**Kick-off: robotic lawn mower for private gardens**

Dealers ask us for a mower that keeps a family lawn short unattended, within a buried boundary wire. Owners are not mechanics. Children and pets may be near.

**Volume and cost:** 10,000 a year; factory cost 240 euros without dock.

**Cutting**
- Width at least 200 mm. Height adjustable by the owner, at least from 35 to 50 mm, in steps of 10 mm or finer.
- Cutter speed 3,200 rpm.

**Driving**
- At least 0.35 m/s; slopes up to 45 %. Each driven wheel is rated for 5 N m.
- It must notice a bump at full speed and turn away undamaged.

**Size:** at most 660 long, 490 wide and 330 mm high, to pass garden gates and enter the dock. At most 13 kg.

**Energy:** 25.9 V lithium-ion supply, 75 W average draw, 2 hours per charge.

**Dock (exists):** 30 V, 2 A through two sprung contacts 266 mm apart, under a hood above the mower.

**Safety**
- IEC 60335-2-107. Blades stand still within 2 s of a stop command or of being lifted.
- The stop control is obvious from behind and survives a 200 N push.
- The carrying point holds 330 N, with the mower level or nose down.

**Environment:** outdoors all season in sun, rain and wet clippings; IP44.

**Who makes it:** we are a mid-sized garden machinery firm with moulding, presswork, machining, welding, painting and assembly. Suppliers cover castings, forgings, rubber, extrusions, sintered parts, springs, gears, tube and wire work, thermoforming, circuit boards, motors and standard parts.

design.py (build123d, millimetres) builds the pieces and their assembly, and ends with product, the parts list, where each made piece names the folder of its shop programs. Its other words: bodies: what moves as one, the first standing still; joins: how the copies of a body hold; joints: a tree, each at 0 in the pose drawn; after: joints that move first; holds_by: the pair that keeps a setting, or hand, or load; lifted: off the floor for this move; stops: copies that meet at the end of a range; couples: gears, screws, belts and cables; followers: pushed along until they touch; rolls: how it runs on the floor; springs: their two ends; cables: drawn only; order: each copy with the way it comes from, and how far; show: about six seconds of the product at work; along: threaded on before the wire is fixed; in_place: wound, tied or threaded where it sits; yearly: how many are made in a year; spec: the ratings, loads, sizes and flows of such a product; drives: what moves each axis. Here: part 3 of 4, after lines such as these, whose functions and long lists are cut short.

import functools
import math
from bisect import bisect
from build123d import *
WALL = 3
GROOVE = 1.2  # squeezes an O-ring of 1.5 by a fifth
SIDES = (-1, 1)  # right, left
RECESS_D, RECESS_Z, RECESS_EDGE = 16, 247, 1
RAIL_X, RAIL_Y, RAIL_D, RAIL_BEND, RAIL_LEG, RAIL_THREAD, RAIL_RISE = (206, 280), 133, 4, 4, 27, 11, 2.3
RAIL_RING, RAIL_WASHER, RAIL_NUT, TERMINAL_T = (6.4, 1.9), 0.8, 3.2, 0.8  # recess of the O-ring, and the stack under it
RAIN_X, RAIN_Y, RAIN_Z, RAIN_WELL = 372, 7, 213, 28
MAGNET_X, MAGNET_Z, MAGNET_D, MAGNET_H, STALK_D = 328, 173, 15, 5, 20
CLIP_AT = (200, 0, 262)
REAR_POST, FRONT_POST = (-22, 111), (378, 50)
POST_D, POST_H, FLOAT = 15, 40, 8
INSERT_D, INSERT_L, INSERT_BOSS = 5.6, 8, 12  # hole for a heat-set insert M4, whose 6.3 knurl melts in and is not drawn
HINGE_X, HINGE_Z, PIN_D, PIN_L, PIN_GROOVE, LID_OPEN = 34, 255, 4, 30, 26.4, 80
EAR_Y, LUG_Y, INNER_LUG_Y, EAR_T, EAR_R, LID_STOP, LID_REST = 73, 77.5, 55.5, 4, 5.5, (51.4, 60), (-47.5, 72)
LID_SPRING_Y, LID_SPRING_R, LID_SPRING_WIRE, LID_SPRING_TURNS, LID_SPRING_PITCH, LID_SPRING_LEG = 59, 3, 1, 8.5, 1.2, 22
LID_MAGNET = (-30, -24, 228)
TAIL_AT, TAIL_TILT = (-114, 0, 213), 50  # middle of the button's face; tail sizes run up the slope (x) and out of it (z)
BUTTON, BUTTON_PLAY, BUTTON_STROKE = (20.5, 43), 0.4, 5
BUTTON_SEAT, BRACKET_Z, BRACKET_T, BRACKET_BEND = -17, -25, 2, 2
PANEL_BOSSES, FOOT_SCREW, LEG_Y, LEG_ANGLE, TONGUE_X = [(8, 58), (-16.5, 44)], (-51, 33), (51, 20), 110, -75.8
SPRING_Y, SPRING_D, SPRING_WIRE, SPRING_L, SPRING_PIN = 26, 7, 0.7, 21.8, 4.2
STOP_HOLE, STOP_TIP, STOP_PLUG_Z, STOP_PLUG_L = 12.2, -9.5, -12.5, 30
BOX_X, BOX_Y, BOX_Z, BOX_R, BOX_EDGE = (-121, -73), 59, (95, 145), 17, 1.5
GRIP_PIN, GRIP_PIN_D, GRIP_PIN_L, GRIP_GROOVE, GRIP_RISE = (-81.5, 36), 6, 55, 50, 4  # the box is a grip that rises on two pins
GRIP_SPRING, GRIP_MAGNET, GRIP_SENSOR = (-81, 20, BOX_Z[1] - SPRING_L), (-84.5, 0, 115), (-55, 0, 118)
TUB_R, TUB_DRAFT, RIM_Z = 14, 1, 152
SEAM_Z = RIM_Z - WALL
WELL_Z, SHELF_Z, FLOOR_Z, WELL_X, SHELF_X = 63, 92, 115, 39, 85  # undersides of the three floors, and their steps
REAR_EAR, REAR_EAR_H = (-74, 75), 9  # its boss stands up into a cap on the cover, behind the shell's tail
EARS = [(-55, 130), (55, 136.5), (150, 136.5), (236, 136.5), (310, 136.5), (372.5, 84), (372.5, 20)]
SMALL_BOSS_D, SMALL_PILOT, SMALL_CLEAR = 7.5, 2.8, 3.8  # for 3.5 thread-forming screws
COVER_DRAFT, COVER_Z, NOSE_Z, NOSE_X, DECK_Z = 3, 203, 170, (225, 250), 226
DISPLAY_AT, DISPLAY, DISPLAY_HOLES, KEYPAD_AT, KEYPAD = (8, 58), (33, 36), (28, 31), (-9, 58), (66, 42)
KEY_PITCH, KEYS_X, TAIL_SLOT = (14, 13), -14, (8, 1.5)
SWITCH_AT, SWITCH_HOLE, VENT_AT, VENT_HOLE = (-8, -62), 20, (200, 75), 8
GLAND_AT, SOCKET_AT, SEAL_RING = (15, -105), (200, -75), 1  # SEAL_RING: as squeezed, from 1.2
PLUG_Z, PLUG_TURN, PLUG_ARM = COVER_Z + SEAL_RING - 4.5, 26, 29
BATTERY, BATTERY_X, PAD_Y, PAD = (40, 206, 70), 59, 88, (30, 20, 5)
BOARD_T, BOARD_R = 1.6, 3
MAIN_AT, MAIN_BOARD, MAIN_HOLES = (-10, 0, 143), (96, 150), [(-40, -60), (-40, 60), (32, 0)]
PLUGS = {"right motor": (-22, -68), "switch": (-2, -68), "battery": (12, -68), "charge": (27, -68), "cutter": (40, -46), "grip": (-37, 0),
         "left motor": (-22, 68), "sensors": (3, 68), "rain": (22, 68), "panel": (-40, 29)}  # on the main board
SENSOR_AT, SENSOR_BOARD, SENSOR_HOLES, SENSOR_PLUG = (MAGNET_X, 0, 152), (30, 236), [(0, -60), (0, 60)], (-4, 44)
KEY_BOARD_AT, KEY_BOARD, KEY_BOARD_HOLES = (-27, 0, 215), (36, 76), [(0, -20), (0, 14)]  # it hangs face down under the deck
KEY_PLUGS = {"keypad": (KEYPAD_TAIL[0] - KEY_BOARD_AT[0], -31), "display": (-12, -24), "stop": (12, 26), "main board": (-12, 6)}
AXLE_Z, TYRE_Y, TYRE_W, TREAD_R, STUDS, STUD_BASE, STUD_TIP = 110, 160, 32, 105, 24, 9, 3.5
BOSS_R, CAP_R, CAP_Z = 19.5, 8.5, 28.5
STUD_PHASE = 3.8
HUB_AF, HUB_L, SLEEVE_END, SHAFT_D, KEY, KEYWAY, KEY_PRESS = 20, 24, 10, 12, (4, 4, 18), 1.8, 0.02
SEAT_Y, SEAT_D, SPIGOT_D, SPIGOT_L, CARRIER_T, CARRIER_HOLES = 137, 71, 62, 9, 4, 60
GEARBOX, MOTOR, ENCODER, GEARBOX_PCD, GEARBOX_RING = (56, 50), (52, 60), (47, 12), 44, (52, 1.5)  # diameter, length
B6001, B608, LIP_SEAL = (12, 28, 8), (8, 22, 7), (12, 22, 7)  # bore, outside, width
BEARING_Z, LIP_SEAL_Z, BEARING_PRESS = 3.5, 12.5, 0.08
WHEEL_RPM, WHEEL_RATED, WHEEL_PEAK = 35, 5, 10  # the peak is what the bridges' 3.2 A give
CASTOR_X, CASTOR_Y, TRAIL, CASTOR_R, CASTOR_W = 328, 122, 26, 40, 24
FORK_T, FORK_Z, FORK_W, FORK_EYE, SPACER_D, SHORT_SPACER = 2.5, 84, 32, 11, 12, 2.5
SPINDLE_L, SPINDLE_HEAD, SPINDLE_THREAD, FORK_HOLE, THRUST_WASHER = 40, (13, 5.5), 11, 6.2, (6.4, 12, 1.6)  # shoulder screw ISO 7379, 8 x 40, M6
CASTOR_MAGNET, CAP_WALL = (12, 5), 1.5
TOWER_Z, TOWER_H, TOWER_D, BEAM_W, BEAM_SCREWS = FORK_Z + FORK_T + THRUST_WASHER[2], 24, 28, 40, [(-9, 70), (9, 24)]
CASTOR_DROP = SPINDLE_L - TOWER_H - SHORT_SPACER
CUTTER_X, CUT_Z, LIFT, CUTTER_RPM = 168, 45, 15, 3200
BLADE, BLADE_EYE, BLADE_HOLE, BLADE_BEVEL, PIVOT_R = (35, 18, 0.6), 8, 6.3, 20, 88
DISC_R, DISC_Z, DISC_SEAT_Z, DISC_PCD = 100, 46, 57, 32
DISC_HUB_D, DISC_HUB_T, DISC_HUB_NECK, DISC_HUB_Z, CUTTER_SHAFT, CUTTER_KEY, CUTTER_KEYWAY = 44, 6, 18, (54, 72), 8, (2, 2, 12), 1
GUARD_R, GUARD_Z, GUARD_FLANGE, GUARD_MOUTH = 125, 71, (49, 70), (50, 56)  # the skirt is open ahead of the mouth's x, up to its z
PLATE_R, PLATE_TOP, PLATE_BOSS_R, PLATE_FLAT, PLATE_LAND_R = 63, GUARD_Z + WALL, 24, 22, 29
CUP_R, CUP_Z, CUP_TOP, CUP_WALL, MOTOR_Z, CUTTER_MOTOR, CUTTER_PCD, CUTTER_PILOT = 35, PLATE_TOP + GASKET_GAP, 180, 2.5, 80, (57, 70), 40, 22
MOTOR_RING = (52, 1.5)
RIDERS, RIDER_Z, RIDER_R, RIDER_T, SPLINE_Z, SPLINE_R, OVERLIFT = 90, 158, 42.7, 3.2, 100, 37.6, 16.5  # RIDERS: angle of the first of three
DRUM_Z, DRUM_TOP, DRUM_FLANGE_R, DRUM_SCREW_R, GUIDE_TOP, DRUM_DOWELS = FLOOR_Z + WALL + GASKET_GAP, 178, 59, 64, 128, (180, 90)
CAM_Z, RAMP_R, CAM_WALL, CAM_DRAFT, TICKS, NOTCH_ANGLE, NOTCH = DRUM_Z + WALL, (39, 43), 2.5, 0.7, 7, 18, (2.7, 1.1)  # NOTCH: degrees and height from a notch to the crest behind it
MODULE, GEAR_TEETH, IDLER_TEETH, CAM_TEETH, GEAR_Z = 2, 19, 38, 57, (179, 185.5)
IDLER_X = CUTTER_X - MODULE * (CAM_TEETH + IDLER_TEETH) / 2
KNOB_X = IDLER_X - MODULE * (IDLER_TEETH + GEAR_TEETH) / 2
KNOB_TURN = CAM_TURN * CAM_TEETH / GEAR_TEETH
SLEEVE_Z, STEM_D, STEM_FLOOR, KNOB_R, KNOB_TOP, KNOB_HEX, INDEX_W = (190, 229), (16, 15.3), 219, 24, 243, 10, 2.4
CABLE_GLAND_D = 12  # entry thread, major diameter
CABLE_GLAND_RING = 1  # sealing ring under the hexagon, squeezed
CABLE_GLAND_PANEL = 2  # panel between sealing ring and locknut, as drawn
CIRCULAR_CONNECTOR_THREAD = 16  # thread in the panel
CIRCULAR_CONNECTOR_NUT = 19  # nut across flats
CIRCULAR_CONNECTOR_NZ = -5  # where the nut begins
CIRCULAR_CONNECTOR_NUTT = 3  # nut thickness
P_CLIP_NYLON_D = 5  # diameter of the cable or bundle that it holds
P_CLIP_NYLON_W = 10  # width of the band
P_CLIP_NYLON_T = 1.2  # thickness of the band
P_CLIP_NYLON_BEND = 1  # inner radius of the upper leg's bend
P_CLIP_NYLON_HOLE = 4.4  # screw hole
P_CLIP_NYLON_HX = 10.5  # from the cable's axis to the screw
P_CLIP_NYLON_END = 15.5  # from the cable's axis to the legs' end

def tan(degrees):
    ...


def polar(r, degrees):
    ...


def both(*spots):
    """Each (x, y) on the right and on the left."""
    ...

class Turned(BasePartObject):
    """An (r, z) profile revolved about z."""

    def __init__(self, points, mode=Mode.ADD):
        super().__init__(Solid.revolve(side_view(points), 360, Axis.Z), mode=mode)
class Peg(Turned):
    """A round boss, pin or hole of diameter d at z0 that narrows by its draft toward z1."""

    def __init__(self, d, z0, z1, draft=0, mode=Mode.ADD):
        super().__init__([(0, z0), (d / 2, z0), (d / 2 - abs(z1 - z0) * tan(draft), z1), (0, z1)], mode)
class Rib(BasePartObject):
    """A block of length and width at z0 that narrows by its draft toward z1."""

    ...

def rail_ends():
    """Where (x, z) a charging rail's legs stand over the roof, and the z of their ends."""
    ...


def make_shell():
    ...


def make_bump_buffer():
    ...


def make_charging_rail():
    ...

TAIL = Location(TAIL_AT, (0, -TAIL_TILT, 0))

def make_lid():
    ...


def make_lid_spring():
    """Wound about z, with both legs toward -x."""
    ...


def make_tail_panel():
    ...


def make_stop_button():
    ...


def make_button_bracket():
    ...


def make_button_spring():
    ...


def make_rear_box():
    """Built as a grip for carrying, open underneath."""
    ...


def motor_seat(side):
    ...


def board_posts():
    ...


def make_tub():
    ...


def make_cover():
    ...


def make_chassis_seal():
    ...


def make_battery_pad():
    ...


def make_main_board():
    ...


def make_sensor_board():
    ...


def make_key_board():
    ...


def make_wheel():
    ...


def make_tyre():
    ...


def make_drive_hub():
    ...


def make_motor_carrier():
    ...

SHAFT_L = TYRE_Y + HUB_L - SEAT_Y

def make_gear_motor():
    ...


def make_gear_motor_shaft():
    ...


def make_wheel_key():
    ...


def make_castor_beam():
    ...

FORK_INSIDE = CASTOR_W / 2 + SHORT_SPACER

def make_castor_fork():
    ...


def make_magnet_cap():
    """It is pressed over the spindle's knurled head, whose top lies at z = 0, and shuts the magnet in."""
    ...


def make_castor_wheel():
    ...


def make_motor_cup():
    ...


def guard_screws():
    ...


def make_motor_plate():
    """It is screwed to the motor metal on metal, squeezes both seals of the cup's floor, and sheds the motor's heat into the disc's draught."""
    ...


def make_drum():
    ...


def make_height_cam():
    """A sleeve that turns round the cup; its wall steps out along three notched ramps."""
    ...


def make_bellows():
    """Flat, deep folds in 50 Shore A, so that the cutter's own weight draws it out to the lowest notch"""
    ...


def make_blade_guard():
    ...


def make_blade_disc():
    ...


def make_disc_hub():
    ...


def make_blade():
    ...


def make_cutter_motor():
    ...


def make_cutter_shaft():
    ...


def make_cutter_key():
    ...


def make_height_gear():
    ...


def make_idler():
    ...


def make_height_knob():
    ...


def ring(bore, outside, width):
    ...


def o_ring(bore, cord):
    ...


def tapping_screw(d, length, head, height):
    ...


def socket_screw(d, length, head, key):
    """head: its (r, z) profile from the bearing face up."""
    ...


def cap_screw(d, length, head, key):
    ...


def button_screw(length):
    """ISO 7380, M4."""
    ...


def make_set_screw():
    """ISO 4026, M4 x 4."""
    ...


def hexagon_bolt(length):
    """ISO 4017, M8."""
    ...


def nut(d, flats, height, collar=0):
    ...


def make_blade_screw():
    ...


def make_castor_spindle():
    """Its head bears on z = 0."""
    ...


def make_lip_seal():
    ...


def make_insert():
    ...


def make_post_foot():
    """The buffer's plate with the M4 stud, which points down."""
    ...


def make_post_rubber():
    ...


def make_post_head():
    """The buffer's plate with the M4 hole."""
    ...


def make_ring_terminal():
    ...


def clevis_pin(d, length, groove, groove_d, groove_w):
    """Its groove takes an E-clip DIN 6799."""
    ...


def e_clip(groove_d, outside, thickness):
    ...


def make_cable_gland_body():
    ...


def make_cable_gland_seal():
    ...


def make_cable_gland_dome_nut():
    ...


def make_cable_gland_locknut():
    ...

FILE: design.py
def make_socket():
    """M12, A-coded; its flange stands on z = 0."""
    with BuildPart() as socket:
        Turned([(0, -15), (CIRCULAR_CONNECTOR_THREAD / 2, -15), (CIRCULAR_CONNECTOR_THREAD / 2, 0), (10, 0), (10, 3.6), (9.6, 4), (6, 4), (6, -5), (4.2, -5), (4.2, 3.5), (0, 3.5)])
        with PolarLocations(2.75, 4, 45):
            Peg(1.4, -15, -19)
    return socket.part


def make_shell_plug():
    with BuildPart() as body:
        Turned([(4.35, 0), (5.6, 0), (6, 0.4), (6, 8.5), (10, 8.5), (10, 14), (9.4, 14), (9.4, PLUG_TURN), (0, PLUG_TURN), (0, 9), (4.35, 9)])
        with Locations(Plane((0, 0, PLUG_TURN), z_dir=(1, 0, 0))):
            Sphere(9.5)
            Turned([(0, 0), (9.2, 0), (9.2, PLUG_ARM - 10), (8.7, PLUG_ARM - 10), (8.7, PLUG_ARM), (0, PLUG_ARM)])
    return body.part


def make_circular_connector_nut():
    with BuildPart() as nut:
        with BuildSketch(Plane.XY.offset(CIRCULAR_CONNECTOR_NZ)):
            RegularPolygon(CIRCULAR_CONNECTOR_NUT / 2, 6, major_radius=False)
            Circle(CIRCULAR_CONNECTOR_THREAD / 2 + 0.04, mode=Mode.SUBTRACT)
        extrude(amount=CIRCULAR_CONNECTOR_NUTT)
    return nut.part


def make_p_clip_nylon_band():
    r, b = P_CLIP_NYLON_D / 2 + P_CLIP_NYLON_T / 2, P_CLIP_NYLON_BEND + P_CLIP_NYLON_T / 2  # to the middle of the band: the loop, the upper leg's bend
    zl, zu = r + P_CLIP_NYLON_T / 2, 1.5 * P_CLIP_NYLON_T + 0.2
    fall = math.asin((zl - zu - b) / (r + b))
    xb = (r + b) * math.cos(fall)
    deg = math.degrees(fall)
    with BuildPart() as band:
        with BuildLine(Plane.XZ) as path:
            Line((P_CLIP_NYLON_END, P_CLIP_NYLON_T / 2), (0, P_CLIP_NYLON_T / 2))
            CenterArc((0, zl), r, -90, -270 - deg)
            CenterArc((xb, zu + b), b, 180 - deg, 90 + deg)
            Line((xb, zu), (P_CLIP_NYLON_END, zu))
        with BuildSketch(Plane(origin=(P_CLIP_NYLON_END, 0, P_CLIP_NYLON_T / 2), x_dir=(0, 1, 0), z_dir=(-1, 0, 0))):
            Rectangle(P_CLIP_NYLON_W, P_CLIP_NYLON_T)
        sweep(path=path.line)
        with Locations((P_CLIP_NYLON_HX, 0)):
            Cylinder(P_CLIP_NYLON_HOLE / 2, 10, mode=Mode.SUBTRACT)
        fillet(band.edges().filter_by(Axis.Z).group_by(Axis.X)[-1], 0.4 * P_CLIP_NYLON_W)  # the legs' rounded ends
    return band.part


def make_vent():
    r = VENT_HOLE / 2
    with BuildPart() as vent:
        Turned([(0, 4), (r + 2.5, 4), (r + 3.5, 3), (r + 3.5, 0), (r + 1.9, 0), (r + 1.9, GROOVE), (r, GROOVE), (r, -WALL), (r + 0.4, -WALL), (r - 0.6, -WALL - 3), (r - 1.5, -WALL - 3), (r - 1.5, 2), (0, 2)])
    return vent.part


def make_battery():
    with BuildPart() as pack:
        Box(*BATTERY, align=(Align.CENTER, Align.CENTER, Align.MIN))
        fillet(pack.edges().filter_by(Axis.Z), 8)
    return pack.part


def make_display():
    """The board's face lies on z = 0, the glass above it."""
    with BuildPart() as display:
        Rib(*DISPLAY, 0, -1.2, 0)
        Rib(20, 34, 0, 3.5, 0)
        with Locations((DISPLAY[0] / 2 - 4, 0)):
            Rib(4, 12, -1.2, -7, 0)  # socket
        with GridLocations(*DISPLAY_HOLES, 2, 2):
            Peg(2.5, 0, -1.2, mode=Mode.SUBTRACT)
    return display.part


def make_keypad():
    with BuildPart() as keypad:
        with BuildSketch():
            RectangleRounded(*KEYPAD, 4)
        extrude(amount=0.8)
        with Locations((KEYS_X, 0)):
            with GridLocations(*KEY_PITCH, 2, 3):
                Peg(10, 0.8, 1.4, 45)
        with Locations((DISPLAY_AT[0] - KEYPAD_AT[0], 0)):
            Rib(16, 26, 0.8, 0.5, 0, mode=Mode.SUBTRACT)  # clear window
    return keypad.part


def make_main_switch():
    r = SWITCH_HOLE / 2 - 0.15
    with BuildPart() as switch:
        Turned([(0, -14), (r, -14), (r, -12), (r + 0.6, -2.9), (r + 0.6, -2.5), (r, -2.5), (r, 0), (r + 1.65, 0), (r + 1.65, 1), (r + 0.7, 2), (0, 2)])
        Sphere(8.5, mode=Mode.SUBTRACT)
        with Locations(*both((0, 3.5))):
            Rib(4.8, 0.8, -14, -22, 0)
    return switch.part


def make_main_switch_rocker():
    with BuildPart() as rocker:
        Sphere(8.3)
        split(bisect_by=Plane((0, 0, 2.5), z_dir=(0, tan(10), 1)), keep=Keep.BOTTOM)
    return rocker.part


def make_stop_switch():
    """Its shoulder bears on the bracket's underside at z = 0."""
    with BuildPart() as switch:
        Turned([(0, -17), (8, -17), (8, 0), (6, 0), (6, 7), (2.55, 7), (2.55, -8), (0, -8)])
        with Locations(Plane((0, 0, STOP_PLUG_Z), z_dir=(0, -1, 0))):
            Peg(8, 6, 16)  # connector M8
    return switch.part


def make_stop_plug():
    with BuildPart() as body:
        Turned([(4, 0), (5.2, 0), (5.2, 9), (4.7, 9), (4.7, STOP_PLUG_L - 8), (3, STOP_PLUG_L), (0, STOP_PLUG_L), (0, 6), (4, 6)])
    return body.part


def make_grip_sensor():
    """A flange for one screw, and the head, whose sensing face lies against the tub's rear wall."""
    with BuildPart() as sensor:
        with Locations((-3, 0)):
            Rib(20, 12, 0, BOARD_T, 0)
        with Locations((-9, 0)):
            Rib(8, 12, 0, 5, 0)
        Peg(SMALL_CLEAR, 0, BOARD_T, mode=Mode.SUBTRACT)
    return sensor.part


def make_stop_plunger():
    with BuildPart() as plunger:
        Peg(5, -2, STOP_TIP - BRACKET_Z + BRACKET_T)
    return plunger.part


# ================================================================ where the copies stand

UP, DOWN = Location(), Rot(180, 0, 0)
CUTTER = Pos(CUTTER_X, 0, 0)
SEATS = [motor_seat(s).location for s in SIDES]
WHEELS = [seat * Pos(0, 0, TYRE_Y - SEAT_Y) for seat in SEATS]
CASTORS = [Pos(CASTOR_X, s * CASTOR_Y, 0) for s in SIDES]
CASTOR_AXLES = [castor * Pos(-TRAIL, 0, CASTOR_R) * Rot(90 * s, 0, 0) for castor, s in zip(CASTORS, SIDES)]
BLADES = [CUTTER * Rot(0, 0, a) * Pos(PIVOT_R, 0, 0) for a in (0, 120, 240)]
POSTS = [Pos(x, y, RECESS_Z - WALL - POST_H) for x, y in both(REAR_POST)] + [Pos(x, y, RIM_Z + POST_H) * DOWN for x, y in both(FRONT_POST)]
RAIL_FEET = [Pos(x, s * RAIL_Y, end + RAIL_THREAD) * DOWN for s in SIDES for x, _, end in rail_ends()]
RAIN_PINS = [Pos(x, y, RAIN_Z) for x, y in both((RAIN_X, RAIN_Y))]
TERMINALS = [foot * Pos(0, 0, RAIL_WASHER + RAIL_NUT + TERMINAL_T) * Rot(0, 180, 0) for foot in RAIL_FEET[::2]] + [pin * Pos(0, 0, -WALL - TERMINAL_T) * Rot(0, 0, 135) for pin in RAIN_PINS]
HINGES = [Pos(HINGE_X, s * (LUG_Y + EAR_T / 2), HINGE_Z) * Rot(-90 * s, 0, 0) for s in SIDES]
CLIP = Pos(*CLIP_AT) * Rot(0, 0, -90) * DOWN
MAIN_SWITCH = Pos(*SWITCH_AT, DECK_Z + SEAL_RING)
STOP_SWITCH = TAIL * Pos(0, 0, BRACKET_Z - BRACKET_T)
STOP_PLUG = STOP_SWITCH * Pos(0, -10, STOP_PLUG_Z) * Rot(90, 0, 0)
KEYS = Pos(*KEY_BOARD_AT) * DOWN
SPINDLES = [castor * Pos(0, 0, TOWER_Z + SPINDLE_L) for castor in CASTORS]

GRIP_PINS = [Pos(x, y, SEAM_Z) for x, y in both(GRIP_PIN)]
CASTOR_RINGS = [c * Pos(0, 0, z) for c in CASTORS for z in (TOWER_Z, TOWER_Z + TOWER_H - B608[2])] + [a * Pos(0, 0, z) for a in CASTOR_AXLES for z in (-CASTOR_W / 2, CASTOR_W / 2 - B608[2])]


def circle_of(r, count, start, z, way=UP):
    return [Pos(*polar(r, start + 360 * k / count), z) * way for k in range(count)]


if __name__ == "__main__":
    wheel, tyre, hub, carrier, motor, shaft, key = make_wheel(), make_tyre(), make_drive_hub(), make_motor_carrier(), make_gear_motor(), make_gear_motor_shaft(), make_wheel_key()
    fork, castor_wheel, blade, blade_screw, rail, spring, pad = make_castor_fork(), make_castor_wheel(), make_blade(), make_blade_screw(), make_charging_rail(), make_button_spring(), make_battery_pad()
    housing_screw, small_screw, display_screw = tapping_screw(4.2, 13, 8, 3.5), tapping_screw(3.5, 9.5, 6.6, 2.9), tapping_screw(2.2, 6.5, 4.2, 1.8)
    gearbox_screw, motor_screw, short_screw, long_screw = cap_screw(5, 12, 8.5, 4), cap_screw(4, 16, 7, 3), button_screw(8), button_screw(12)
    wheel_screw, set_screw = socket_screw(6, 16, [(7.5, 0), (7.5, 1.2), (6, 2.4), (3, 3.4)], 4), make_set_screw()
    castor_bolt, castor_nut, lock_nut = hexagon_bolt(45), nut(8, 13, 6.8, 9.2), nut(4, 7, 3.2, 5)
    inner_608, outer_608, inner_6001, outer_6001 = ring(8, 12.5, 7), ring(12.6, 22, 7), ring(12, 17.1, 8), ring(17.2, 28, 8)
    short_spacer, long_spacer = ring(8.2, SPACER_D, SHORT_SPACER), ring(8.2, SPACER_D, CASTOR_W - 2 * B608[2])
    lip_seal, carrier_ring, gearbox_ring, washer = make_lip_seal(), o_ring(SPIGOT_D - 1, 2.5), o_ring(*GEARBOX_RING), ring(4.3, 12, 1)
    insert, pin, pin_clip, terminal = make_insert(), clevis_pin(PIN_D, PIN_L, PIN_GROOVE, 3.2, 0.65), e_clip(3.2, 7, 0.6), make_ring_terminal()
    grip_pin, grip_clip, magnet = clevis_pin(GRIP_PIN_D, GRIP_PIN_L, GRIP_GROOVE, 5, 0.75), e_clip(5, 11, 0.7), ring(0, MAGNET_D, MAGNET_H)
    spindle, spindle_nut, thrust_washer, magnet_cap, castor_magnet = make_castor_spindle(), nut(6, 10, 5.2), ring(*THRUST_WASHER), make_magnet_cap(), ring(0, *CASTOR_MAGNET)
    rail_ring, rail_washer, rail_nut = o_ring(RAIL_D, 1.5), ring(4.3, 9, RAIL_WASHER), nut(4, 7, RAIL_NUT)
    post_foot, post_rubber, post_head = make_post_foot(), make_post_rubber(), make_post_head()
    assembly = Compound(children=[
        UP * make_tub(),  # Tub-1
        UP * make_cover(),  # Cover-1
        UP * make_chassis_seal(),  # Chassis seal-1
        UP * make_rear_box(),  # Rear box-1
        *[Pos(x, y, RIM_Z) * housing_screw for x, y in both(*EARS)],  # Cover screw
        *[Pos(x, y, RIM_Z + REAR_EAR_H) * housing_screw for x, y in both(REAR_EAR)],  # Cover screw
        *[at * grip_pin for at in GRIP_PINS],  # Grip pin
        *[at * Pos(0, 0, -GRIP_GROOVE - 0.72) * grip_clip for at in GRIP_PINS],  # Grip clip
        Pos(*GRIP_SPRING) * spring,  # Grip spring-1
        Pos(*GRIP_MAGNET) * magnet,  # Grip magnet-1
        Pos(*GRIP_SENSOR) * make_grip_sensor(),  # Grip sensor-1
        UP * make_shell(),  # Shell-1
        *[Pos(RAIL_X[0], s * RAIL_Y, rail_ends()[0][2]) * rail for s in SIDES],  # Charging rail
        *[at * long_screw for at in RAIN_PINS],  # Rain pin
        *[at * terminal for at in TERMINALS],  # Ring terminal
        *[foot * Pos(0, 0, -RAIL_RING[1] / 2) * rail_ring for foot in RAIL_FEET],  # Rail O-ring
        *[foot * rail_washer for foot in RAIL_FEET],  # Rail washer
        *[foot * Pos(0, 0, RAIL_WASHER) * rail_nut for foot in RAIL_FEET[::2]],  # Rail nut
        *[foot * Pos(0, 0, RAIL_WASHER + (RAIL_NUT + TERMINAL_T) * (1 - k % 2)) * lock_nut for k, foot in enumerate(RAIL_FEET)],  # Terminal nut
        *[at * Pos(0, 0, -WALL - TERMINAL_T) * DOWN * lock_nut for at in RAIN_PINS],  # Terminal nut
        Pos(MAGNET_X, 0, MAGNET_Z) * magnet,  # Bump magnet-1
        Pos(MAGNET_X, 0, MAGNET_Z) * make_bump_buffer(),  # Bump buffer-1
        CLIP * Pos(-P_CLIP_NYLON_HX, 0, 0) * make_p_clip_nylon_band(),  # Harness clip-1
        CLIP * Pos(0, 0, 2 * P_CLIP_NYLON_T + 0.2) * housing_screw,  # Clip screw-1
        *[at * insert for at in POSTS],  # Post insert
        *[at * post_foot for at in POSTS],  # Shell post foot
        *[at * post_rubber for at in POSTS],  # Shell post rubber
        *[at * post_head for at in POSTS],  # Shell post head
        *[at * Pos(0, 0, POST_H + WALL) * short_screw for at in POSTS],  # Post screw
        UP * make_lid(),  # Lid-1
        Pos(*LID_MAGNET) * magnet,  # Lid magnet-1
        *[at * pin for at in HINGES],  # Hinge pin
        *[at * Pos(0, 0, -PIN_GROOVE - 0.62) * pin_clip for at in HINGES],  # Hinge clip
        Pos(HINGE_X, -LID_SPRING_Y, HINGE_Z) * Rot(90, 0, 0) * make_lid_spring(),  # Lid spring-1
        TAIL * make_tail_panel(),  # Tail panel-1
        TAIL * make_stop_button(),  # Stop button-1
        TAIL * make_button_bracket(),  # Button bracket-1
        *[TAIL * Pos(0, s * SPRING_Y, BRACKET_Z) * spring for s in SIDES],  # Button spring
        STOP_SWITCH * make_stop_switch(),  # Stop switch-1
        STOP_SWITCH * make_stop_plunger(),  # Stop switch plunger-1
        STOP_PLUG * make_stop_plug(),  # Stop plug-1
        STOP_SWITCH * Pos(0, 0, BRACKET_T) * nut(12, 14, 2.5),  # Stop switch nut-1
        *[TAIL * Pos(x, y, BRACKET_Z - BRACKET_T) * DOWN * small_screw for x, y in both(*PANEL_BOSSES)],  # Panel screw
        *[Pos(x, y, DECK_Z + BRACKET_T) * small_screw for x, y in both(FOOT_SCREW)],  # Bracket screw
        Pos(*DISPLAY_AT, DECK_Z - WALL - 4) * make_display(),  # Display-1
        *[Pos(*DISPLAY_AT, DECK_Z - WALL - 5.2) * at * DOWN * display_screw for at in GridLocations(*DISPLAY_HOLES, 2, 2)],  # Display screw
        Pos(*KEYPAD_AT, DECK_Z) * make_keypad(),  # Keypad-1
        Pos(*SWITCH_AT, DECK_Z - 0.1) * ring(SWITCH_HOLE, 23, 1.2),  # Main switch gasket-1
        MAIN_SWITCH * make_main_switch(),  # Main switch-1
        MAIN_SWITCH * make_main_switch_rocker(),  # Main switch rocker-1
        Pos(*VENT_AT, COVER_Z) * make_vent(),  # Vent-1
        Pos(*VENT_AT, COVER_Z + GROOVE / 2) * o_ring(VENT_HOLE, 1.5),  # Vent O-ring-1
        Pos(*GLAND_AT, COVER_Z) * make_cable_gland_body(),  # Cable gland-1
        Pos(*GLAND_AT, COVER_Z) * make_cable_gland_seal(),  # Gland seal-1
        Pos(*GLAND_AT, COVER_Z) * make_cable_gland_dome_nut(),  # Gland dome nut-1
        Pos(*GLAND_AT, COVER_Z) * make_cable_gland_locknut(),  # Gland nut-1
        Pos(*SOCKET_AT, COVER_Z + SEAL_RING) * make_socket(),  # Shell socket-1
        Pos(*SOCKET_AT, COVER_Z - 0.1) * ring(CIRCULAR_CONNECTOR_THREAD, 20, 1.2),  # Socket seal-1
        Pos(*SOCKET_AT, COVER_Z - WALL - CIRCULAR_CONNECTOR_NZ - CIRCULAR_CONNECTOR_NUTT) * make_circular_connector_nut(),  # Socket nut-1
        Pos(*SOCKET_AT, PLUG_Z) * Rot(0, 0, 90) * make_shell_plug(),  # Shell plug-1
        Pos(BATTERY_X, 0, SHELF_Z + WALL) * make_battery(),  # Battery-1
        *[Pos(BATTERY_X, s * PAD_Y, SHELF_Z + WALL + BATTERY[2]) * pad for s in SIDES],  # Battery pad
        Pos(*MAIN_AT) * make_main_board(),  # Main board-1
        Pos(*SENSOR_AT) * make_sensor_board(),  # Sensor board-1
        *[Pos(x, y, top + BOARD_T) * small_screw for x, y, _, top in board_posts()],  # Board screw
        KEYS * make_key_board(),  # Key board-1
        *[KEYS * Pos(x, y, BOARD_T) * small_screw for x, y in KEY_BOARD_HOLES],  # Board screw
        *[at * motor for at in SEATS],  # Gear motor
        *[at * shaft for at in SEATS],  # Gear motor shaft
        *[at * carrier for at in SEATS],  # Motor carrier
        *[at * Pos(0, 0, BEARING_Z) * inner_6001 for at in SEATS],  # Axle bearing inner ring
        *[at * Pos(0, 0, BEARING_Z) * outer_6001 for at in SEATS],  # Axle bearing outer ring
        *[at * Pos(0, 0, LIP_SEAL_Z + LIP_SEAL[2]) * DOWN * lip_seal for at in SEATS],  # Axle seal
        *[at * Pos(0, 0, -1.25) * carrier_ring for at in SEATS],  # Carrier O-ring
        *[at * Pos(0, 0, GROOVE / 2) * gearbox_ring for at in SEATS],  # Gearbox O-ring
        *[at * hole * gearbox_screw for at in SEATS for hole in circle_of(GEARBOX_PCD / 2, 4, 0, CARRIER_T)],  # Gearbox screw
        *[at * hole * Pos(0, 0, CARRIER_T) * housing_screw for at in SEATS for hole in GridLocations(CARRIER_HOLES, CARRIER_HOLES, 2, 2)],  # Carrier screw
        *[at * key for at in SEATS],  # Wheel key
        *[at * hub for at in WHEELS],  # Drive hub
        *[at * Pos(0, SHAFT_D / 2 + 4, SLEEVE_END / 2) * Rot(-90, 0, 0) * set_screw for at in WHEELS],  # Set screw
        *[at * wheel for at in WHEELS],  # Wheel
        *[at * Rot(0, 0, STUD_PHASE) * tyre for at in WHEELS],  # Tyre
        *[at * Pos(0, 0, CAP_Z) * wheel_screw for at in WHEELS],  # Wheel screw
        Pos(CASTOR_X, 0, 0) * make_castor_beam(),  # Castor beam-1
        *[Pos(CASTOR_X + x, y, FLOOR_Z - WALL) * DOWN * housing_screw for x, y in both(*BEAM_SCREWS)],  # Beam screw
        *[at * fork for at in CASTORS],  # Castor fork
        *[at * castor_wheel for at in CASTOR_AXLES],  # Castor wheel
        *[at * inner_608 for at in CASTOR_RINGS],  # Castor bearing inner ring
        *[at * outer_608 for at in CASTOR_RINGS],  # Castor bearing outer ring
        *[at * Pos(0, 0, B608[2]) * long_spacer for at in CASTOR_RINGS[::2]],  # Long spacer
        *[at * Pos(0, 0, TOWER_Z + TOWER_H) * short_spacer for at in CASTORS],  # Short spacer
        *[at * Pos(0, 0, B608[2] if k % 2 else -SHORT_SPACER) * short_spacer for k, at in enumerate(CASTOR_RINGS[4:])],  # Short spacer
        *[at * spindle for at in SPINDLES],  # Castor spindle
        *[at * Pos(0, 0, FORK_Z + FORK_T) * thrust_washer for at in CASTORS],  # Thrust washer
        *[at * Pos(0, 0, FORK_Z) * DOWN * spindle_nut for at in CASTORS],  # Spindle nut
        *[at * Pos(0, 0, SPINDLE_HEAD[1]) * magnet_cap for at in SPINDLES],  # Magnet cap
        *[at * Pos(0, 0, SPINDLE_HEAD[1]) * castor_magnet for at in SPINDLES],  # Castor magnet
        *[at * Pos(0, 0, -FORK_INSIDE - FORK_T) * DOWN * castor_bolt for at in CASTOR_AXLES],  # Castor bolt
        *[at * Pos(0, 0, FORK_INSIDE + FORK_T) * castor_nut for at in CASTOR_AXLES],  # Castor nut
        CUTTER * make_drum(),  # Drum-1
        *[CUTTER * at * housing_screw for at in circle_of(DRUM_SCREW_R, 4, 45, DRUM_Z + WALL)],  # Drum screw
        CUTTER * make_bellows(),  # Bellows-1
        CUTTER * make_motor_cup(),  # Motor cup-1
        CUTTER * Pos(0, 0, MOTOR_Z - GROOVE / 2) * o_ring(*MOTOR_RING),  # Motor O-ring-1
        CUTTER * make_cutter_motor(),  # Cutter motor-1
        CUTTER * make_cutter_shaft(),  # Cutter motor shaft-1
        CUTTER * make_motor_plate(),  # Motor plate-1
        *[CUTTER * at * motor_screw for at in circle_of(CUTTER_PCD / 2, 4, 45, GUARD_Z, DOWN)],  # Cutter motor screw
        CUTTER * make_blade_guard(),  # Blade guard-1
        *[CUTTER * Pos(x, y, GUARD_Z - WALL) * DOWN * washer for x, y in guard_screws()],  # Guard washer
        *[CUTTER * Pos(x, y, GUARD_Z - WALL - 1) * DOWN * short_screw for x, y in guard_screws()],  # Guard screw
        CUTTER * make_cutter_key(),  # Cutter key-1
        CUTTER * Pos(0, 0, DISC_HUB_Z[0]) * make_disc_hub(),  # Disc hub-1
        CUTTER * Pos(0, 0, DISC_HUB_Z[0] - 1) * washer,  # Hub washer-1
        CUTTER * Pos(0, 0, DISC_HUB_Z[0] - 1) * DOWN * long_screw,  # Hub screw-1
        CUTTER * make_blade_disc(),  # Blade disc-1
        *[CUTTER * at * short_screw for at in circle_of(DISC_PCD / 2, 3, 60, DISC_SEAT_Z - WALL, DOWN)],  # Disc screw
        *[at * Pos(0, 0, CUT_Z) * blade for at in BLADES],  # Blade
        *[at * Pos(0, 0, CUT_Z) * DOWN * blade_screw for at in BLADES],  # Blade screw
        *[at * Pos(0, 0, DISC_Z) * DOWN * insert for at in BLADES],  # Blade insert
        CUTTER * make_height_cam(),  # Height cam-1
        Pos(IDLER_X, 0, 0) * make_idler(),  # Idler-1
        Pos(IDLER_X, 0, GEAR_Z[0] - 0.1) * DOWN * washer,  # Idler washer-1
        Pos(IDLER_X, 0, GEAR_Z[0] - 1.1) * DOWN * housing_screw,  # Idler screw-1
        Pos(KNOB_X, 0, 0) * make_height_gear(),  # Height gear-1
        Pos(KNOB_X, 0, 0) * make_height_knob(),  # Height knob-1
        Pos(KNOB_X, 0, SLEEVE_Z[1] - 1.5) * o_ring(15, 2),  # Knob O-ring-1
        Pos(KNOB_X, 0, STEM_FLOOR - 2.5) * DOWN * small_screw,  # Knob screw-1
    ])


# ================================================================ the product

def copies(name, *numbers):
    return [f"{name}-{n}" for n in numbers]


def upto(name, count):
    return copies(name, *range(1, count + 1))


def made(name, material, finish, **more):
    return {name: {"folder": name.lower().replace(" ", "_"), "material": material, "finish": finish, **more}}


def bought(name, material, finish, grams, **more):
    return {"bought": name, "material": material, "finish": finish, "grams": grams, **more}


def thread(male, d, pitch, z0, z1, at=(0, 0)):
    return {"male": male, "d": d, "pitch": pitch, "from": [*at, z0], "to": [*at, z1]}


def patched(kind, d, pitch, length, grams):
    """A screw that turns or shakes."""
    return bought(f"{kind} M{d} x {length}, stainless A2, with locking patch", "stainless steel", "stainless steel", grams, threads=[thread(True, d, pitch, 0, -length)])


def put(names, way, travel, **more):
    return {"put": names if isinstance(names, list) else [names], "from": list(way), "travel": travel, **more}


def cable(d, finish, *stops):
    """stops: (x, y, z) on the frame, or (body, x, y, z); the cable runs smoothly through them."""
    spots = [(s[0], Vector(s[1:])) if isinstance(s[0], str) else ("frame", Vector(s)) for s in stops]
    ways = [(b - a).normalized() for (_, a), (_, b) in zip(spots, spots[1:])]
    ways = [ways[0], *((a + b).normalized() for a, b in zip(ways, ways[1:])), ways[-1]]
    return {"d": d, "finish": finish, "through": [[body, list(p), list(w)] for (body, p), w in zip(spots, ways)]}


def plug(name, z=0):
    """A place z above a plug of the main board."""
    return MAIN_AT[0] + PLUGS[name][0], MAIN_AT[1] + PLUGS[name][1], MAIN_AT[2] + BOARD_T + z


def into(name, aside=0):
    """The last stretch of a lead, down into its plug."""
    return [(x + aside, y, z) for x, y, z in (plug(name, 10), plug(name))]


def key_plug(name):
    """The first stretch of a lead, down from its plug on the key board."""
    return [tuple((KEYS * Pos(*KEY_PLUGS[name], BOARD_T + z)).position) for z in (0, 10)]


def from_socket(aside):
    """The first stretch of a lead, down from the socket's solder cups."""
    return [(SOCKET_AT[0] + aside, SOCKET_AT[1], COVER_Z + SEAL_RING - z) for z in (19, 25)]


def in_clip(x, y=0, z=0):
    """A place on the shell's harness, from the middle of its clip."""
    return "shell", CLIP_AT[0] + x, P_CLIP_NYLON_HX + y, CLIP_AT[2] - 3.7 + z


def from_terminal(n):
    """The first stretch of a wire, out of a ring terminal's barrel."""
    return [("shell", *(TERMINALS[n] * Pos(x, 0, -1)).position) for x in (13, 17)]


def beside_battery(side, z):
    return [(x, side * (BATTERY[1] / 2 + 11), z) for x in (BATTERY_X + 45, BATTERY_X - 5)]


ABOVE, BELOW = (0, 0, 1), (0, 0, -1)
OUT = (-math.sin(math.radians(TAIL_TILT)), 0, math.cos(math.radians(TAIL_TILT)))  # of the tail panel
IN = tuple(-v for v in OUT)
GREY, BLACK = "#4a4b4d plastic", "#161616 plastic"
GEAR_MOTOR = "planetary gear motor 56 mm, 24 V, 120:1, 35 rpm, 5 N m, 1.6 A, Hall encoder, suppression capacitors, keyed shaft in a ball bearing"
BRUSHLESS = "brushless motor 57 mm, 24 V 60 W, 3200 rpm, 0.18 N m, Hall sensors, built-in driver with brake input, two sealed ball bearings"
BUFFER = "rubber buffer mount 15 x 40 M4, stud 8 mm and tapped hole"
STOP = "sealed plunger stop switch M12, IP67, two break contacts, 24 V 3 A, stroke 6 mm, with M8 connector"
SEALED_608 = "sealed ball bearing 608-2RS, 8 x 22 x 7, stainless"
GLAND = "cable gland M12 x 1.5, cable 3.5 to 7 mm, nylon, IP68"
SOCKET = "circular connector M12 A, 4 pins, panel, front mount, 250 V, 4 A"
ROCKER = "round rocker switch, hole 20, on-off, 10 A 250 V, sealed"
HANDS = {"right": (1, -1), "left": (2, 1)}  # number of the copies, side

product = {
    "name": "Robotic lawn mower",
    "yearly": 10000,
    "pieces": {
        **made("Tub", "ASA", "#38393b plastic"), **made("Cover", "ASA", "#2a2a2c plastic"), **made("Rear box", "ASA", BLACK),
        **made("Shell", "ASA", GREY), **made("Lid", "PC", "#3a3b3d plastic"), **made("Tail panel", "ASA", GREY), **made("Stop button", "ASA", "#f0444c plastic"),
        **made("Button bracket", "stainless steel 304", "stainless steel"), **made("Button spring", "stainless steel 304", "stainless steel"),
        **made("Lid spring", "stainless spring steel 301", "stainless steel", flexible=True),
        **made("Charging rail", "stainless steel 304", "#55565a metal", threads=[thread(True, RAIL_D, 0.7, z, z + RAIL_THREAD, (x - RAIL_X[0], 0)) for x, _, end in rail_ends() for z in [end - rail_ends()[0][2]]]),
        **made("Battery pad", "foam", "black foam"), **made("Main board", "FR4", "green"), **made("Sensor board", "FR4", "green"), **made("Key board", "FR4", "green"),
        **made("Grip spring", "stainless steel 304", "stainless steel", folder="button_spring"), **made("Bump buffer", "rubber EPDM", "black rubber"),
        **made("Wheel", "ASA", "#c9cacc paint"), **made("Tyre", "TPE", "#262626 rubber"), **made("Drive hub", "aluminium 6061-T6", "aluminium"), **made("Motor carrier", "PA6-GF30", BLACK),
        **made("Castor beam", "PA6-GF30", BLACK), **made("Castor fork", "steel DC01", "zinc steel"), **made("Castor wheel", "PA6", BLACK), **made("Magnet cap", "acetal (POM)", "white plastic"),
        **made("Motor plate", "aluminium A380", "aluminium", threads=[thread(False, 4, 0.7, GUARD_Z - WALL, PLATE_TOP, at) for at in guard_screws()]),
        **made("Drum", "PA6-GF30", "#505256 plastic"), **made("Motor cup", "PBT-GF30", "#6c6f73 plastic"), **made("Bellows", "rubber EPDM", "black rubber"),
        **made("Blade guard", "PP", BLACK), **made("Blade disc", "PA6-GF30", "#2a2a2c plastic"), **made("Disc hub", "aluminium 6061-T6", "aluminium"), **made("Blade", "stainless steel 420", "stainless steel"),
        **made("Height cam", "acetal (POM)", "white plastic"), **made("Idler", "PA6", "#e8e4d4 plastic"), **made("Height gear", "acetal (POM)", "white plastic"), **made("Height knob", "ASA", "#77797c plastic"),
        "Gear motor": bought(GEAR_MOTOR, "steel", "grey zinc steel", 1150, threads=[thread(False, 5, 0.8, 0, -10, polar(GEARBOX_PCD / 2, a)) for a in (0, 90, 180, 270)]),
        "Gear motor shaft": bought(GEAR_MOTOR, "stainless steel", "steel", 55, threads=[thread(False, 6, 1, SHAFT_L, SHAFT_L - 16)]),
        "Cutter motor": bought(BRUSHLESS, "aluminium", "black anodised aluminium", 690, threads=[thread(False, 4, 0.7, MOTOR_Z, MOTOR_Z + 8, polar(CUTTER_PCD / 2, a)) for a in (45, 135, 225, 315)]),
        "Cutter motor shaft": bought(BRUSHLESS, "stainless steel", "steel", 30, threads=[thread(False, 4, 0.7, DISC_HUB_Z[0] + 0.5, DISC_HUB_Z[0] + 12)]),
        "Battery": bought("lithium-ion battery pack 7S3P 18650, 25.9 V 6.6 Ah, with protection board, thermistor and 15 A fuse", "lithium cells", "blue plastic", 1080),
        "Display": bought("graphic display module 128 x 64, 1.3 inch, I2C, 3.3 V 0.1 W", "FR4", "#1d3f7a plastic", 7),
        "Keypad": bought("self-adhesive membrane keypad, 6 keys, with clear window and a bare 5-way tail of 1 mm pitch", "PET", "#b4b6b8 plastic", 4),
        "Main switch": bought(ROCKER, "PA6", "black plastic", 4), "Main switch rocker": bought(ROCKER, "PC", "black plastic", 1.6),
        "Stop switch": bought(STOP, "PBT", "black plastic", 9, threads=[thread(True, 12, 1, 0, 7), {"male": True, "d": 8, "pitch": 1, "from": [0, -16, STOP_PLUG_Z], "to": [0, -9, STOP_PLUG_Z]}]),
        "Stop plug": bought("circular cable plug M8, 4 poles, straight, moulded on its lead, IP67", "PA6", "black plastic", 6, threads=[thread(False, 8, 1, 0, 6)]),
        "Stop switch plunger": bought(STOP, "acetal (POM)", "red plastic", 0.6),
        "Grip sensor": bought("unipolar Hall-effect switch in a flange housing, sensing a south pole through its end face, 3.3 V, open drain, on at 4 mT, off at 2 mT, with 3-core lead", "PBT", "black plastic", 2),
        "Stop switch nut": bought("panel nut M12x1", "brass", "nickel", 1.3, threads=[thread(False, 12, 1, 0, 2.5)]),
        "Shell post foot": bought(BUFFER, "zinc steel", "zinc steel", 3.5, threads=[thread(True, 4, 0.7, 0, -8)]),
        "Shell post rubber": bought(BUFFER, "rubber CR", "black rubber", 5.5, flexible=True),
        "Shell post head": bought(BUFFER, "zinc steel", "zinc steel", 3.5, threads=[thread(False, 4, 0.7, POST_H, POST_H - 7)]),
        "Chassis seal": bought("EPDM sponge cord 5 mm, ends bonded", "foam", "#d8d8d4 foam", 10),
        "Axle seal": bought("rotary shaft seal 12 x 22 x 7, type AS, nbr", "rubber NBR", "black rubber", 4.1),
        "Cable gland": bought(GLAND, "PA6", "black plastic", 2, threads=[thread(True, CABLE_GLAND_D, 1.5, CABLE_GLAND_RING, -7)]), "Gland seal": bought(GLAND, "rubber", "black rubber", 0.6),
        "Gland dome nut": bought(GLAND, "PA6", "black plastic", 1.3), "Gland nut": bought(GLAND, "PA6", "black plastic", 1, threads=[thread(False, CABLE_GLAND_D, 1.5, -CABLE_GLAND_PANEL, -7)]),
        "Shell socket": bought(SOCKET, "brass", "nickel", 20, threads=[thread(True, CIRCULAR_CONNECTOR_THREAD, 1.5, 0, -15), thread(False, 12, 1, 4, -5)]), "Socket seal": bought("flat sealing ring 16 x 20 x 1.2, EPDM", "rubber EPDM", "black rubber", 0.2),
        "Socket nut": bought(SOCKET, "brass", "nickel", 2.8, threads=[thread(False, CIRCULAR_CONNECTOR_THREAD, 1.5, -5, -2)]),
        "Shell plug": bought("circular cable plug M12 A, 4 pins, angled, 250 V, 4 A", "PA6", "black plastic", 23, threads=[thread(True, 12, 1, 0, 8.5)]),
        "Harness clip": bought("nylon P-clip 5 mm, 10 wide, M4, black", "PA6", "black plastic", 0.6, flexible=True),
        "Main switch gasket": bought("flat sealing ring 20 x 23 x 1.2, EPDM", "rubber EPDM", "black rubber", 0.1),
        "Hinge pin": bought("grooved clevis pin 4 x 30 for an E-clip, stainless", "stainless steel", "steel", 3.1),
        "Grip pin": bought("grooved clevis pin 6 x 55 for an E-clip, stainless", "stainless steel", "steel", 13),
        "Castor spindle": bought("shoulder screw ISO 7379 8 x 40, M6, knurled head, stainless A2, with locking patch", "stainless steel", "steel", 23, threads=[thread(True, 6, 1, -SPINDLE_L, -SPINDLE_L - SPINDLE_THREAD)]),
        **{name: bought("heat-set insert M4 x 8, knurl 6.3, for a 5.6 hole", "brass", "brass", 1, threads=[thread(False, 4, 0.7, 0, -INSERT_L)]) for name in ("Post insert", "Blade insert")},
        "Gearbox screw": patched("socket cap screw ISO 4762", 5, 0.8, 12, 3.1), "Cutter motor screw": patched("socket cap screw ISO 4762", 4, 0.7, 16, 2.4),
        "Hub screw": patched("button head screw ISO 7380", 4, 0.7, 12, 1.5), **{name: patched("button head screw ISO 7380", 4, 0.7, 8, 1.2) for name in ("Post screw", "Disc screw", "Guard screw")},
        "Vent": bought("snap-in membrane vent for an 8 mm hole, IP67", "PA6", "#8a8c8e plastic", 1),
        "Ring terminal": bought("ring terminal M4, 0.5 to 1.5 mm2, bare", "copper", "tin", 0.8),
        "Wheel key": bought("parallel key DIN 6885 A 4 x 4 x 18", "stainless steel", "steel", 2.1), "Cutter key": bought("parallel key DIN 6885 A 2 x 2 x 12", "stainless steel", "steel", 0.4),
        "Wheel screw": bought("flanged button head screw M6 x 16, stainless A2, with locking patch", "stainless steel", "blackened steel", 6, threads=[thread(True, 6, 1, 0, -16)]),
        "Blade screw": bought("mower blade shoulder screw M4, shoulder 6 x 1, stainless, with locking patch", "stainless steel", "steel", 2.4, threads=[thread(True, 4, 0.7, -1, -10)]),
        **{name: bought("large washer ISO 7093 M4, stainless", "stainless steel", "steel", 0.8) for name in ("Hub washer", "Guard washer", "Idler washer")},
        "Long spacer": bought("spacer sleeve 8.2 x 12 x 10, stainless", "stainless steel", "steel", 4.7), "Short spacer": bought("spacer sleeve 8.2 x 12 x 2.5, stainless", "stainless steel", "steel", 1.2),
        "Castor bearing inner ring": bought(SEALED_608, "stainless steel", "steel", 4), "Castor bearing outer ring": bought(SEALED_608, "stainless steel", "steel", 8.5),
        **{name: {"bought": size, "finish": "stainless steel"} for size, names in {
            "TAPPING 4.2x13": ["Cover screw", "Carrier screw", "Beam screw", "Drum screw", "Clip screw", "Idler screw"], "TAPPING 2.2x6.5": ["Display screw"],
            "TAPPING 3.5x9.5": ["Panel screw", "Bracket screw", "Board screw", "Knob screw"], "ISO7380 M4x12": ["Rain pin"], "ISO4017 M8x45": ["Castor bolt"],
            "ISO7040 M8": ["Castor nut"], "ISO10511 M4": ["Terminal nut"], "DIN6799 3.2": ["Hinge clip"], "DIN6799 5": ["Grip clip"], "ISO4026 M4x4": ["Set screw"],
            "ISO4032 M4": ["Rail nut"], "ISO7089 M4": ["Rail washer"], "ISO4032 M6": ["Spindle nut"], "ISO7089 M6": ["Thrust washer"]}.items() for name in names},
        **{name: {"bought": size} for size, names in {
            "BEARING 6001": ["Axle bearing inner ring", "Axle bearing outer ring"], "MAGNET 15x5": ["Bump magnet", "Lid magnet", "Grip magnet"], "MAGNET 12x5": ["Castor magnet"],
            "ORING 61x2.5": ["Carrier O-ring"], "ORING 15x2": ["Knob O-ring"], "ORING 8x1.5": ["Vent O-ring"], "ORING 4x1.5": ["Rail O-ring"], "ORING 52x1.5": ["Gearbox O-ring", "Motor O-ring"]}.items() for name in names},
    },
    "bodies": {
        "frame": ["Tub-1"],
        **{f"{hand} wheel": [f"{name}-{n}" for name in ("Gear motor shaft", "Axle bearing inner ring", "Wheel key", "Drive hub", "Set screw", "Wheel", "Tyre", "Wheel screw")] for hand, (n, _) in HANDS.items()},
        **{f"{hand} swivel": [*copies("Castor bearing inner ring", 2 * n - 1, 2 * n), f"Long spacer-{n}", f"Short spacer-{n}"] for hand, (n, _) in HANDS.items()},
        **{f"{hand} castor": [*(f"{name}-{n}" for name in ("Castor fork", "Castor spindle", "Thrust washer", "Spindle nut", "Magnet cap", "Castor magnet", "Castor bolt", "Castor nut")),
                              f"Long spacer-{n + 2}", *copies("Short spacer", 2 * n + 1, 2 * n + 2), *copies("Castor bearing inner ring", 2 * n + 3, 2 * n + 4)] for hand, (n, _) in HANDS.items()},
        **{f"{hand} castor wheel": [f"Castor wheel-{n}", *copies("Castor bearing outer ring", 2 * n + 3, 2 * n + 4)] for hand, (n, _) in HANDS.items()},
        "cup": ["Motor cup-1", "Motor O-ring-1", "Cutter motor-1", "Motor plate-1", "Blade guard-1", *upto("Cutter motor screw", 4), *upto("Guard washer", 4), *upto("Guard screw", 4)],
        "disc": ["Cutter motor shaft-1", "Cutter key-1", "Disc hub-1", "Hub washer-1", "Hub screw-1", "Blade disc-1", *upto("Disc screw", 3), *upto("Blade screw", 3), *upto("Blade insert", 3)],
        **{f"blade {n}": [f"Blade-{n}"] for n in (1, 2, 3)},
        "cam": ["Height cam-1"],
        "idler": ["Idler-1"],
        "knob": ["Height knob-1", "Height gear-1", "Knob screw-1"],
        "lid": ["Lid-1", "Lid magnet-1"],
        "grip": ["Rear box-1", "Grip magnet-1"],
        "button": ["Stop button-1"],
        "plunger": ["Stop switch plunger-1"],
        "rocker": ["Main switch rocker-1"],
        "shell": ["Shell-1", "Bump magnet-1", "Bump buffer-1", "Harness clip-1", "Clip screw-1", *upto("Charging rail", 2), *upto("Rain pin", 2), *upto("Ring terminal", 4), *upto("Terminal nut", 6),
                  *upto("Rail O-ring", 4), *upto("Rail washer", 4), *upto("Rail nut", 2),
                  *copies("Post insert", 3, 4), *copies("Shell post foot", 3, 4), *copies("Shell post head", 1, 2), *copies("Post screw", 1, 2)],
    },
    "joins": [
        *([f"Tyre-{n}", f"Wheel-{n}", "overmould"] for n in (1, 2)),
        # the seats are bored after moulding; each bearing's load goes into a shoulder, and it is captive behind the gearbox's pilot, or on the bolt or spindle through its pair
        *([f"{name}-{n}", f"Motor carrier-{n}", "press"] for name in ("Axle seal", "Axle bearing outer ring") for n in (1, 2)),
        *([f"Wheel key-{n}", f"Gear motor shaft-{n}", "press"] for n in (1, 2)), ["Cutter key-1", "Cutter motor shaft-1", "press"],
        *([f"Castor bearing outer ring-{n}", "Castor beam-1" if n < 5 else f"Castor wheel-{(n - 3) // 2}", "press"] for n in range(1, 9)),
        *([f"Post insert-{n}", "Cover-1" if n < 3 else "Shell-1", "press"] for n in range(1, 5)),  # knurled, and melted in with a hot tip
        *([insert, "Blade disc-1", "press"] for insert in upto("Blade insert", 3)), *([f"Magnet cap-{n}", f"Castor spindle-{n}", "press"] for n in (1, 2)),
        ["Bump magnet-1", "Shell-1", "glue"], ["Bump buffer-1", "Shell-1", "glue"], ["Lid magnet-1", "Lid-1", "glue"], ["Grip magnet-1", "Rear box-1", "glue"],
        ["Keypad-1", "Cover-1", "glue"], ["Main switch-1", "Cover-1", "snap"], ["Vent-1", "Cover-1", "snap"],
        *([pad, "Battery-1", "glue"] for pad in upto("Battery pad", 2)),
    ],

    "joints": [
        *({"name": f"{hand} wheel", "type": "hinge", "on": "frame", "moves": f"{hand} wheel", "at": [0, s * TYRE_Y, AXLE_Z], "axis": [0, 1, 0]} for hand, (_, s) in HANDS.items()),
        *({"name": f"{hand} swivel", "type": "hinge", "on": "frame", "moves": f"{hand} swivel", "at": [CASTOR_X, s * CASTOR_Y, TOWER_Z], "axis": [0, 0, 1]} for hand, (_, s) in HANDS.items()),
        *({"name": f"{hand} castor drop", "type": "slide", "on": f"{hand} swivel", "moves": f"{hand} castor", "at": [CASTOR_X, s * CASTOR_Y, TOWER_Z], "axis": [0, 0, 1], "range": [-CASTOR_DROP, 0],
           "lifted": True, "holds_by": "load"} for hand, (_, s) in HANDS.items()),
        {"name": "grip", "type": "slide", "on": "frame", "moves": "grip", "at": [*GRIP_PIN, BOX_Z[1]], "axis": [0, 0, 1], "range": [0, GRIP_RISE]},
        *({"name": f"{hand} castor wheel", "type": "hinge", "on": f"{hand} castor", "moves": f"{hand} castor wheel", "at": [CASTOR_X - TRAIL, s * CASTOR_Y, CASTOR_R], "axis": [0, 1, 0]} for hand, (_, s) in HANDS.items()),
        {"name": "height knob", "type": "hinge", "on": "frame", "moves": "knob", "at": [KNOB_X, 0, DECK_Z], "axis": [0, 0, 1], "range": [-KNOB_TURN, KNOB_TURN], "holds_by": ["Motor cup-1", "Height cam-1"]},
        {"name": "idler", "type": "hinge", "on": "frame", "moves": "idler", "at": [IDLER_X, 0, GEAR_Z[0]], "axis": [0, 0, 1]},
        {"name": "height cam", "type": "hinge", "on": "frame", "moves": "cam", "at": [CUTTER_X, 0, CAM_Z], "axis": [0, 0, 1]},
        {"name": "cutting height", "type": "slide", "on": "frame", "moves": "cup", "at": [CUTTER_X, 0, GUIDE_TOP], "axis": [0, 0, 1], "range": [-LIFT, OVERLIFT]},
        {"name": "cutter", "type": "hinge", "on": "cup", "moves": "disc", "at": [CUTTER_X, 0, MOTOR_Z], "axis": [0, 0, 1]},
        *({"name": f"blade {n}", "type": "hinge", "on": "disc", "moves": f"blade {n}", "at": list((at * Pos(0, 0, CUT_Z)).position), "axis": [0, 0, 1], "holds_by": "load"} for n, at in enumerate(BLADES, 1)),
        {"name": "stop button", "type": "slide", "on": "frame", "moves": "button", "at": list(TAIL_AT), "axis": list(IN), "range": [0, BUTTON_STROKE]},
        {"name": "stop switch", "type": "slide", "on": "frame", "moves": "plunger", "at": list(STOP_SWITCH.position), "axis": list(IN), "range": [0, 6]},
        {"name": "lid", "type": "hinge", "on": "frame", "moves": "lid", "at": [HINGE_X, 0, HINGE_Z], "axis": [0, 1, 0], "range": [0, LID_OPEN], "after": {"stop button": BUTTON_STROKE}},
        {"name": "main switch", "type": "hinge", "on": "frame", "moves": "rocker", "at": list(MAIN_SWITCH.position), "axis": [1, 0, 0], "range": [0, 20]},
        # the shell has no guide: its posts also let it yield sideways, twist and lift
        {"name": "shell float", "type": "slide", "on": "frame", "moves": "shell", "at": list((POSTS[0] * Pos(0, 0, POST_H / 2)).position), "axis": [1, 0, 0], "range": [-FLOAT, FLOAT]},
    ],
    "stops": [
        *({"joint": "height knob", "at": s * KNOB_TURN, "between": ["Height knob-1", "Cover-1"]} for s in SIDES),
        *({"joint": "grip", "at": at, "between": ["Rear box-1", "Tub-1"]} for at in (0, GRIP_RISE)),
        *({"joint": f"{hand} castor drop", "at": 0, "between": [f"Thrust washer-{n}", f"Castor bearing inner ring-{2 * n - 1}"]} for hand, (n, _) in HANDS.items()),
        *({"joint": f"{hand} castor drop", "at": -CASTOR_DROP, "between": [f"Castor spindle-{n}", f"Short spacer-{n}"]} for hand, (n, _) in HANDS.items()),
        {"joint": "stop button", "at": 0, "between": ["Stop button-1", "Tail panel-1"]}, {"joint": "stop button", "at": BUTTON_STROKE, "between": ["Stop button-1", "Button bracket-1"]},
        {"joint": "lid", "at": LID_OPEN, "between": ["Lid-1", "Cover-1"]},
        *({"joint": "shell float", "at": s * FLOAT, "between": ["Bump buffer-1", "Cover-1"]} for s in SIDES),
    ],
    "couples": [
        {"follows": "idler", "drive": "height knob", "ratio": -GEAR_TEETH / IDLER_TEETH, "between": ["Idler-1", "Height gear-1"]},
        {"follows": "height cam", "drive": "idler", "ratio": -IDLER_TEETH / CAM_TEETH, "between": ["Height cam-1", "Idler-1"]},
    ],
    "followers": [{"joint": "stop switch", "between": ["Stop switch plunger-1", "Stop button-1"], "toward": -1}, {"joint": "cutting height", "between": ["Motor cup-1", "Height cam-1"], "toward": -1}],
    "springs": [
        *({"copy": f"Button spring-{n}", "from": ["frame", list((TAIL * Pos(0, s * SPRING_Y, BRACKET_Z)).position)], "to": ["button", list((TAIL * Pos(0, s * SPRING_Y, BRACKET_Z + SPRING_L)).position)]} for n, s in HANDS.values()),
        {"copy": "Grip spring-1", "from": ["grip", list(GRIP_SPRING)], "to": ["frame", [*GRIP_SPRING[:2], BOX_Z[1]]]},
        {"copy": "Lid spring-1", "from": ["frame", [HINGE_X - LID_SPRING_LEG, -LID_SPRING_Y, HINGE_Z - LID_SPRING_R]], "to": ["lid", [HINGE_X - LID_SPRING_LEG, -LID_SPRING_Y - LID_SPRING_TURNS * LID_SPRING_PITCH, HINGE_Z + LID_SPRING_R]]},
        *({"copy": f"Shell post rubber-{n}", "from": ["frame", list(low)], "to": ["shell", list(high)]}
          for n, at in enumerate(POSTS, 1) for low, high in [sorted(((at * Pos(0, 0, z)).position for z in (2, POST_H - 2)), key=lambda p: p.Z)]),
        {"copy": "Bellows-1", "from": ["frame", [CUTTER_X, 0, FLOOR_Z + WALL]], "to": ["cup", [CUTTER_X, 0, PLATE_TOP]]},  # a seal that folds, slack at mid height
    ],
    "rolls": {"along": [1, 0, 0], "wheels": [*([f"{hand} wheel", f"Tyre-{n}"] for hand, (n, _) in HANDS.items()), *([f"{hand} castor wheel", f"Castor wheel-{n}"] for hand, (n, _) in HANDS.items())]},
    "drives": [
        *({"joint": f"{hand} wheel", "by": [f"Gear motor-{n}", f"Gear motor shaft-{n}"], "rated": WHEEL_RATED, "peak": WHEEL_PEAK, "speed": 6 * WHEEL_RPM} for hand, (n, _) in HANDS.items()),
        {"joint": "cutter", "by": ["Cutter motor-1", "Cutter motor shaft-1"], "rated": 0.18, "peak": 0.4, "speed": 6 * CUTTER_RPM},
    ],
    # Supply rails
    #   battery, 25.9 V (21 to 29.4 V), 15 A fuse in the pack: 2 x 1.5 mm2 and the thermistor's core to the main board, 10 A fuse there, then the main switch (2 x 1.5 mm2)
    #   wheel rail, 25.9 V, 3.2 A at rated load, 6.4 A for a second: from the switched battery through a transistor that the wheels' latch holds on
    #   cutter rail, 25.9 V, 3.1 A rated, 6 A peak: through a transistor of its own, which a timer keeps on for 4 s after the cutter's latch has dropped, so that the driver can brake
    #   5 V, 0.5 A: step-down converter, fed through a diode each from the switched battery and from the dock, for the buzzer; 3.3 V, 0.2 A from it, for controller, latches, encoders, sensor board, key board and display
    #   charge, 2 A: from the dock's charger by the two rails, the shell's plug (0.5 mm2), a fuse, a transistor and a diode; the controller turns it on between 0 and 45 C, and off at 29.2 V;
    #     on the dock the controller runs without the battery, and wakes a pack whose protection has cut off with short pulses
    # Safety chain, without the controller: the stop switch's first contact in series with the lid's Hall switch, the grip's Hall switch and the sensor board's lift line each hold an input low.
    #   If one lets go, or its lead breaks, both latches drop: the wheel rail is cut, and the cutter's run line falls, which brakes the blades in about 1 s.
    #   The latches can be set only while the chain is whole; the controller does so after START has been pressed and the lid has then been shut for a second.
    # Drives and inputs
    #   wheel motors, 1.6 A rated and limited to 3.2 A: a bridge each on the main board; 2 x 0.75 mm2 and 4 encoder cores in one cable
    #   cutter motor: its own driver on the cutter rail; 2 x 0.75 mm2 with speed, run and tacho cores
    #   key board (key scanner, lid's Hall switch): 6 cores with a loop that lets the cover be lifted 150 mm; on it plug the keypad's flat tail, the display (4 cores) and the stop switch
    #     (4 cores, whose contacts are put through the gland before they get their housing; the second contact tells the controller)
    #   sensor board (boundary coils, four Hall sensors under the shell's magnet, one over each castor's): 5 cores; grip's Hall switch: 3 cores; rain pins: 2 cores of the shell's plug
    "cables": [
        *(cable(5, "grey rubber", (-ENCODER[0] / 2, s * 21, AXLE_Z), (-28, s * 21.5, AXLE_Z), (-36.5, s * 27.5, AXLE_Z), (-40, s * 42, AXLE_Z), (-39, s * 76, 116), (-34, s * 100, 145), (-31, s * 98, 158), (-31, s * 83, 170), *into(f"{hand} motor"))
          for hand, (_, s) in HANDS.items()),
        cable(5, "red rubber", (BATTERY_X - BATTERY[0] / 2, -22, 160), (30, -22, 161), (10, -32, 167), (2, -54, 169), *into("battery")),
        cable(4, "red rubber", (SWITCH_AT[0], SWITCH_AT[1] - 4, 207), (-8, -70, 206), (-13, -86, 197), (-27, -99, 188), (-42, -88, 187), (-48, -60, 186), (-46, -34, 182), (-31, -24, 178), (-17, -38, 175), (-12, -57, 169), *into("switch")),
        cable(5, "black rubber", *(("cup", CUTTER_X, 12, MOTOR_Z + CUTTER_MOTOR[1] + z) for z in (0, 10)), (CUTTER_X, 6, 183), (CUTTER_X, -14, 193), (CUTTER_X, -54, 193), (161, -78, 183), (143, -88, 160), (124, -102, 140),
              *beside_battery(-1, 135), (33, -100, 150), (31, -76, 170), (30, -60, 170), *into("cutter")),
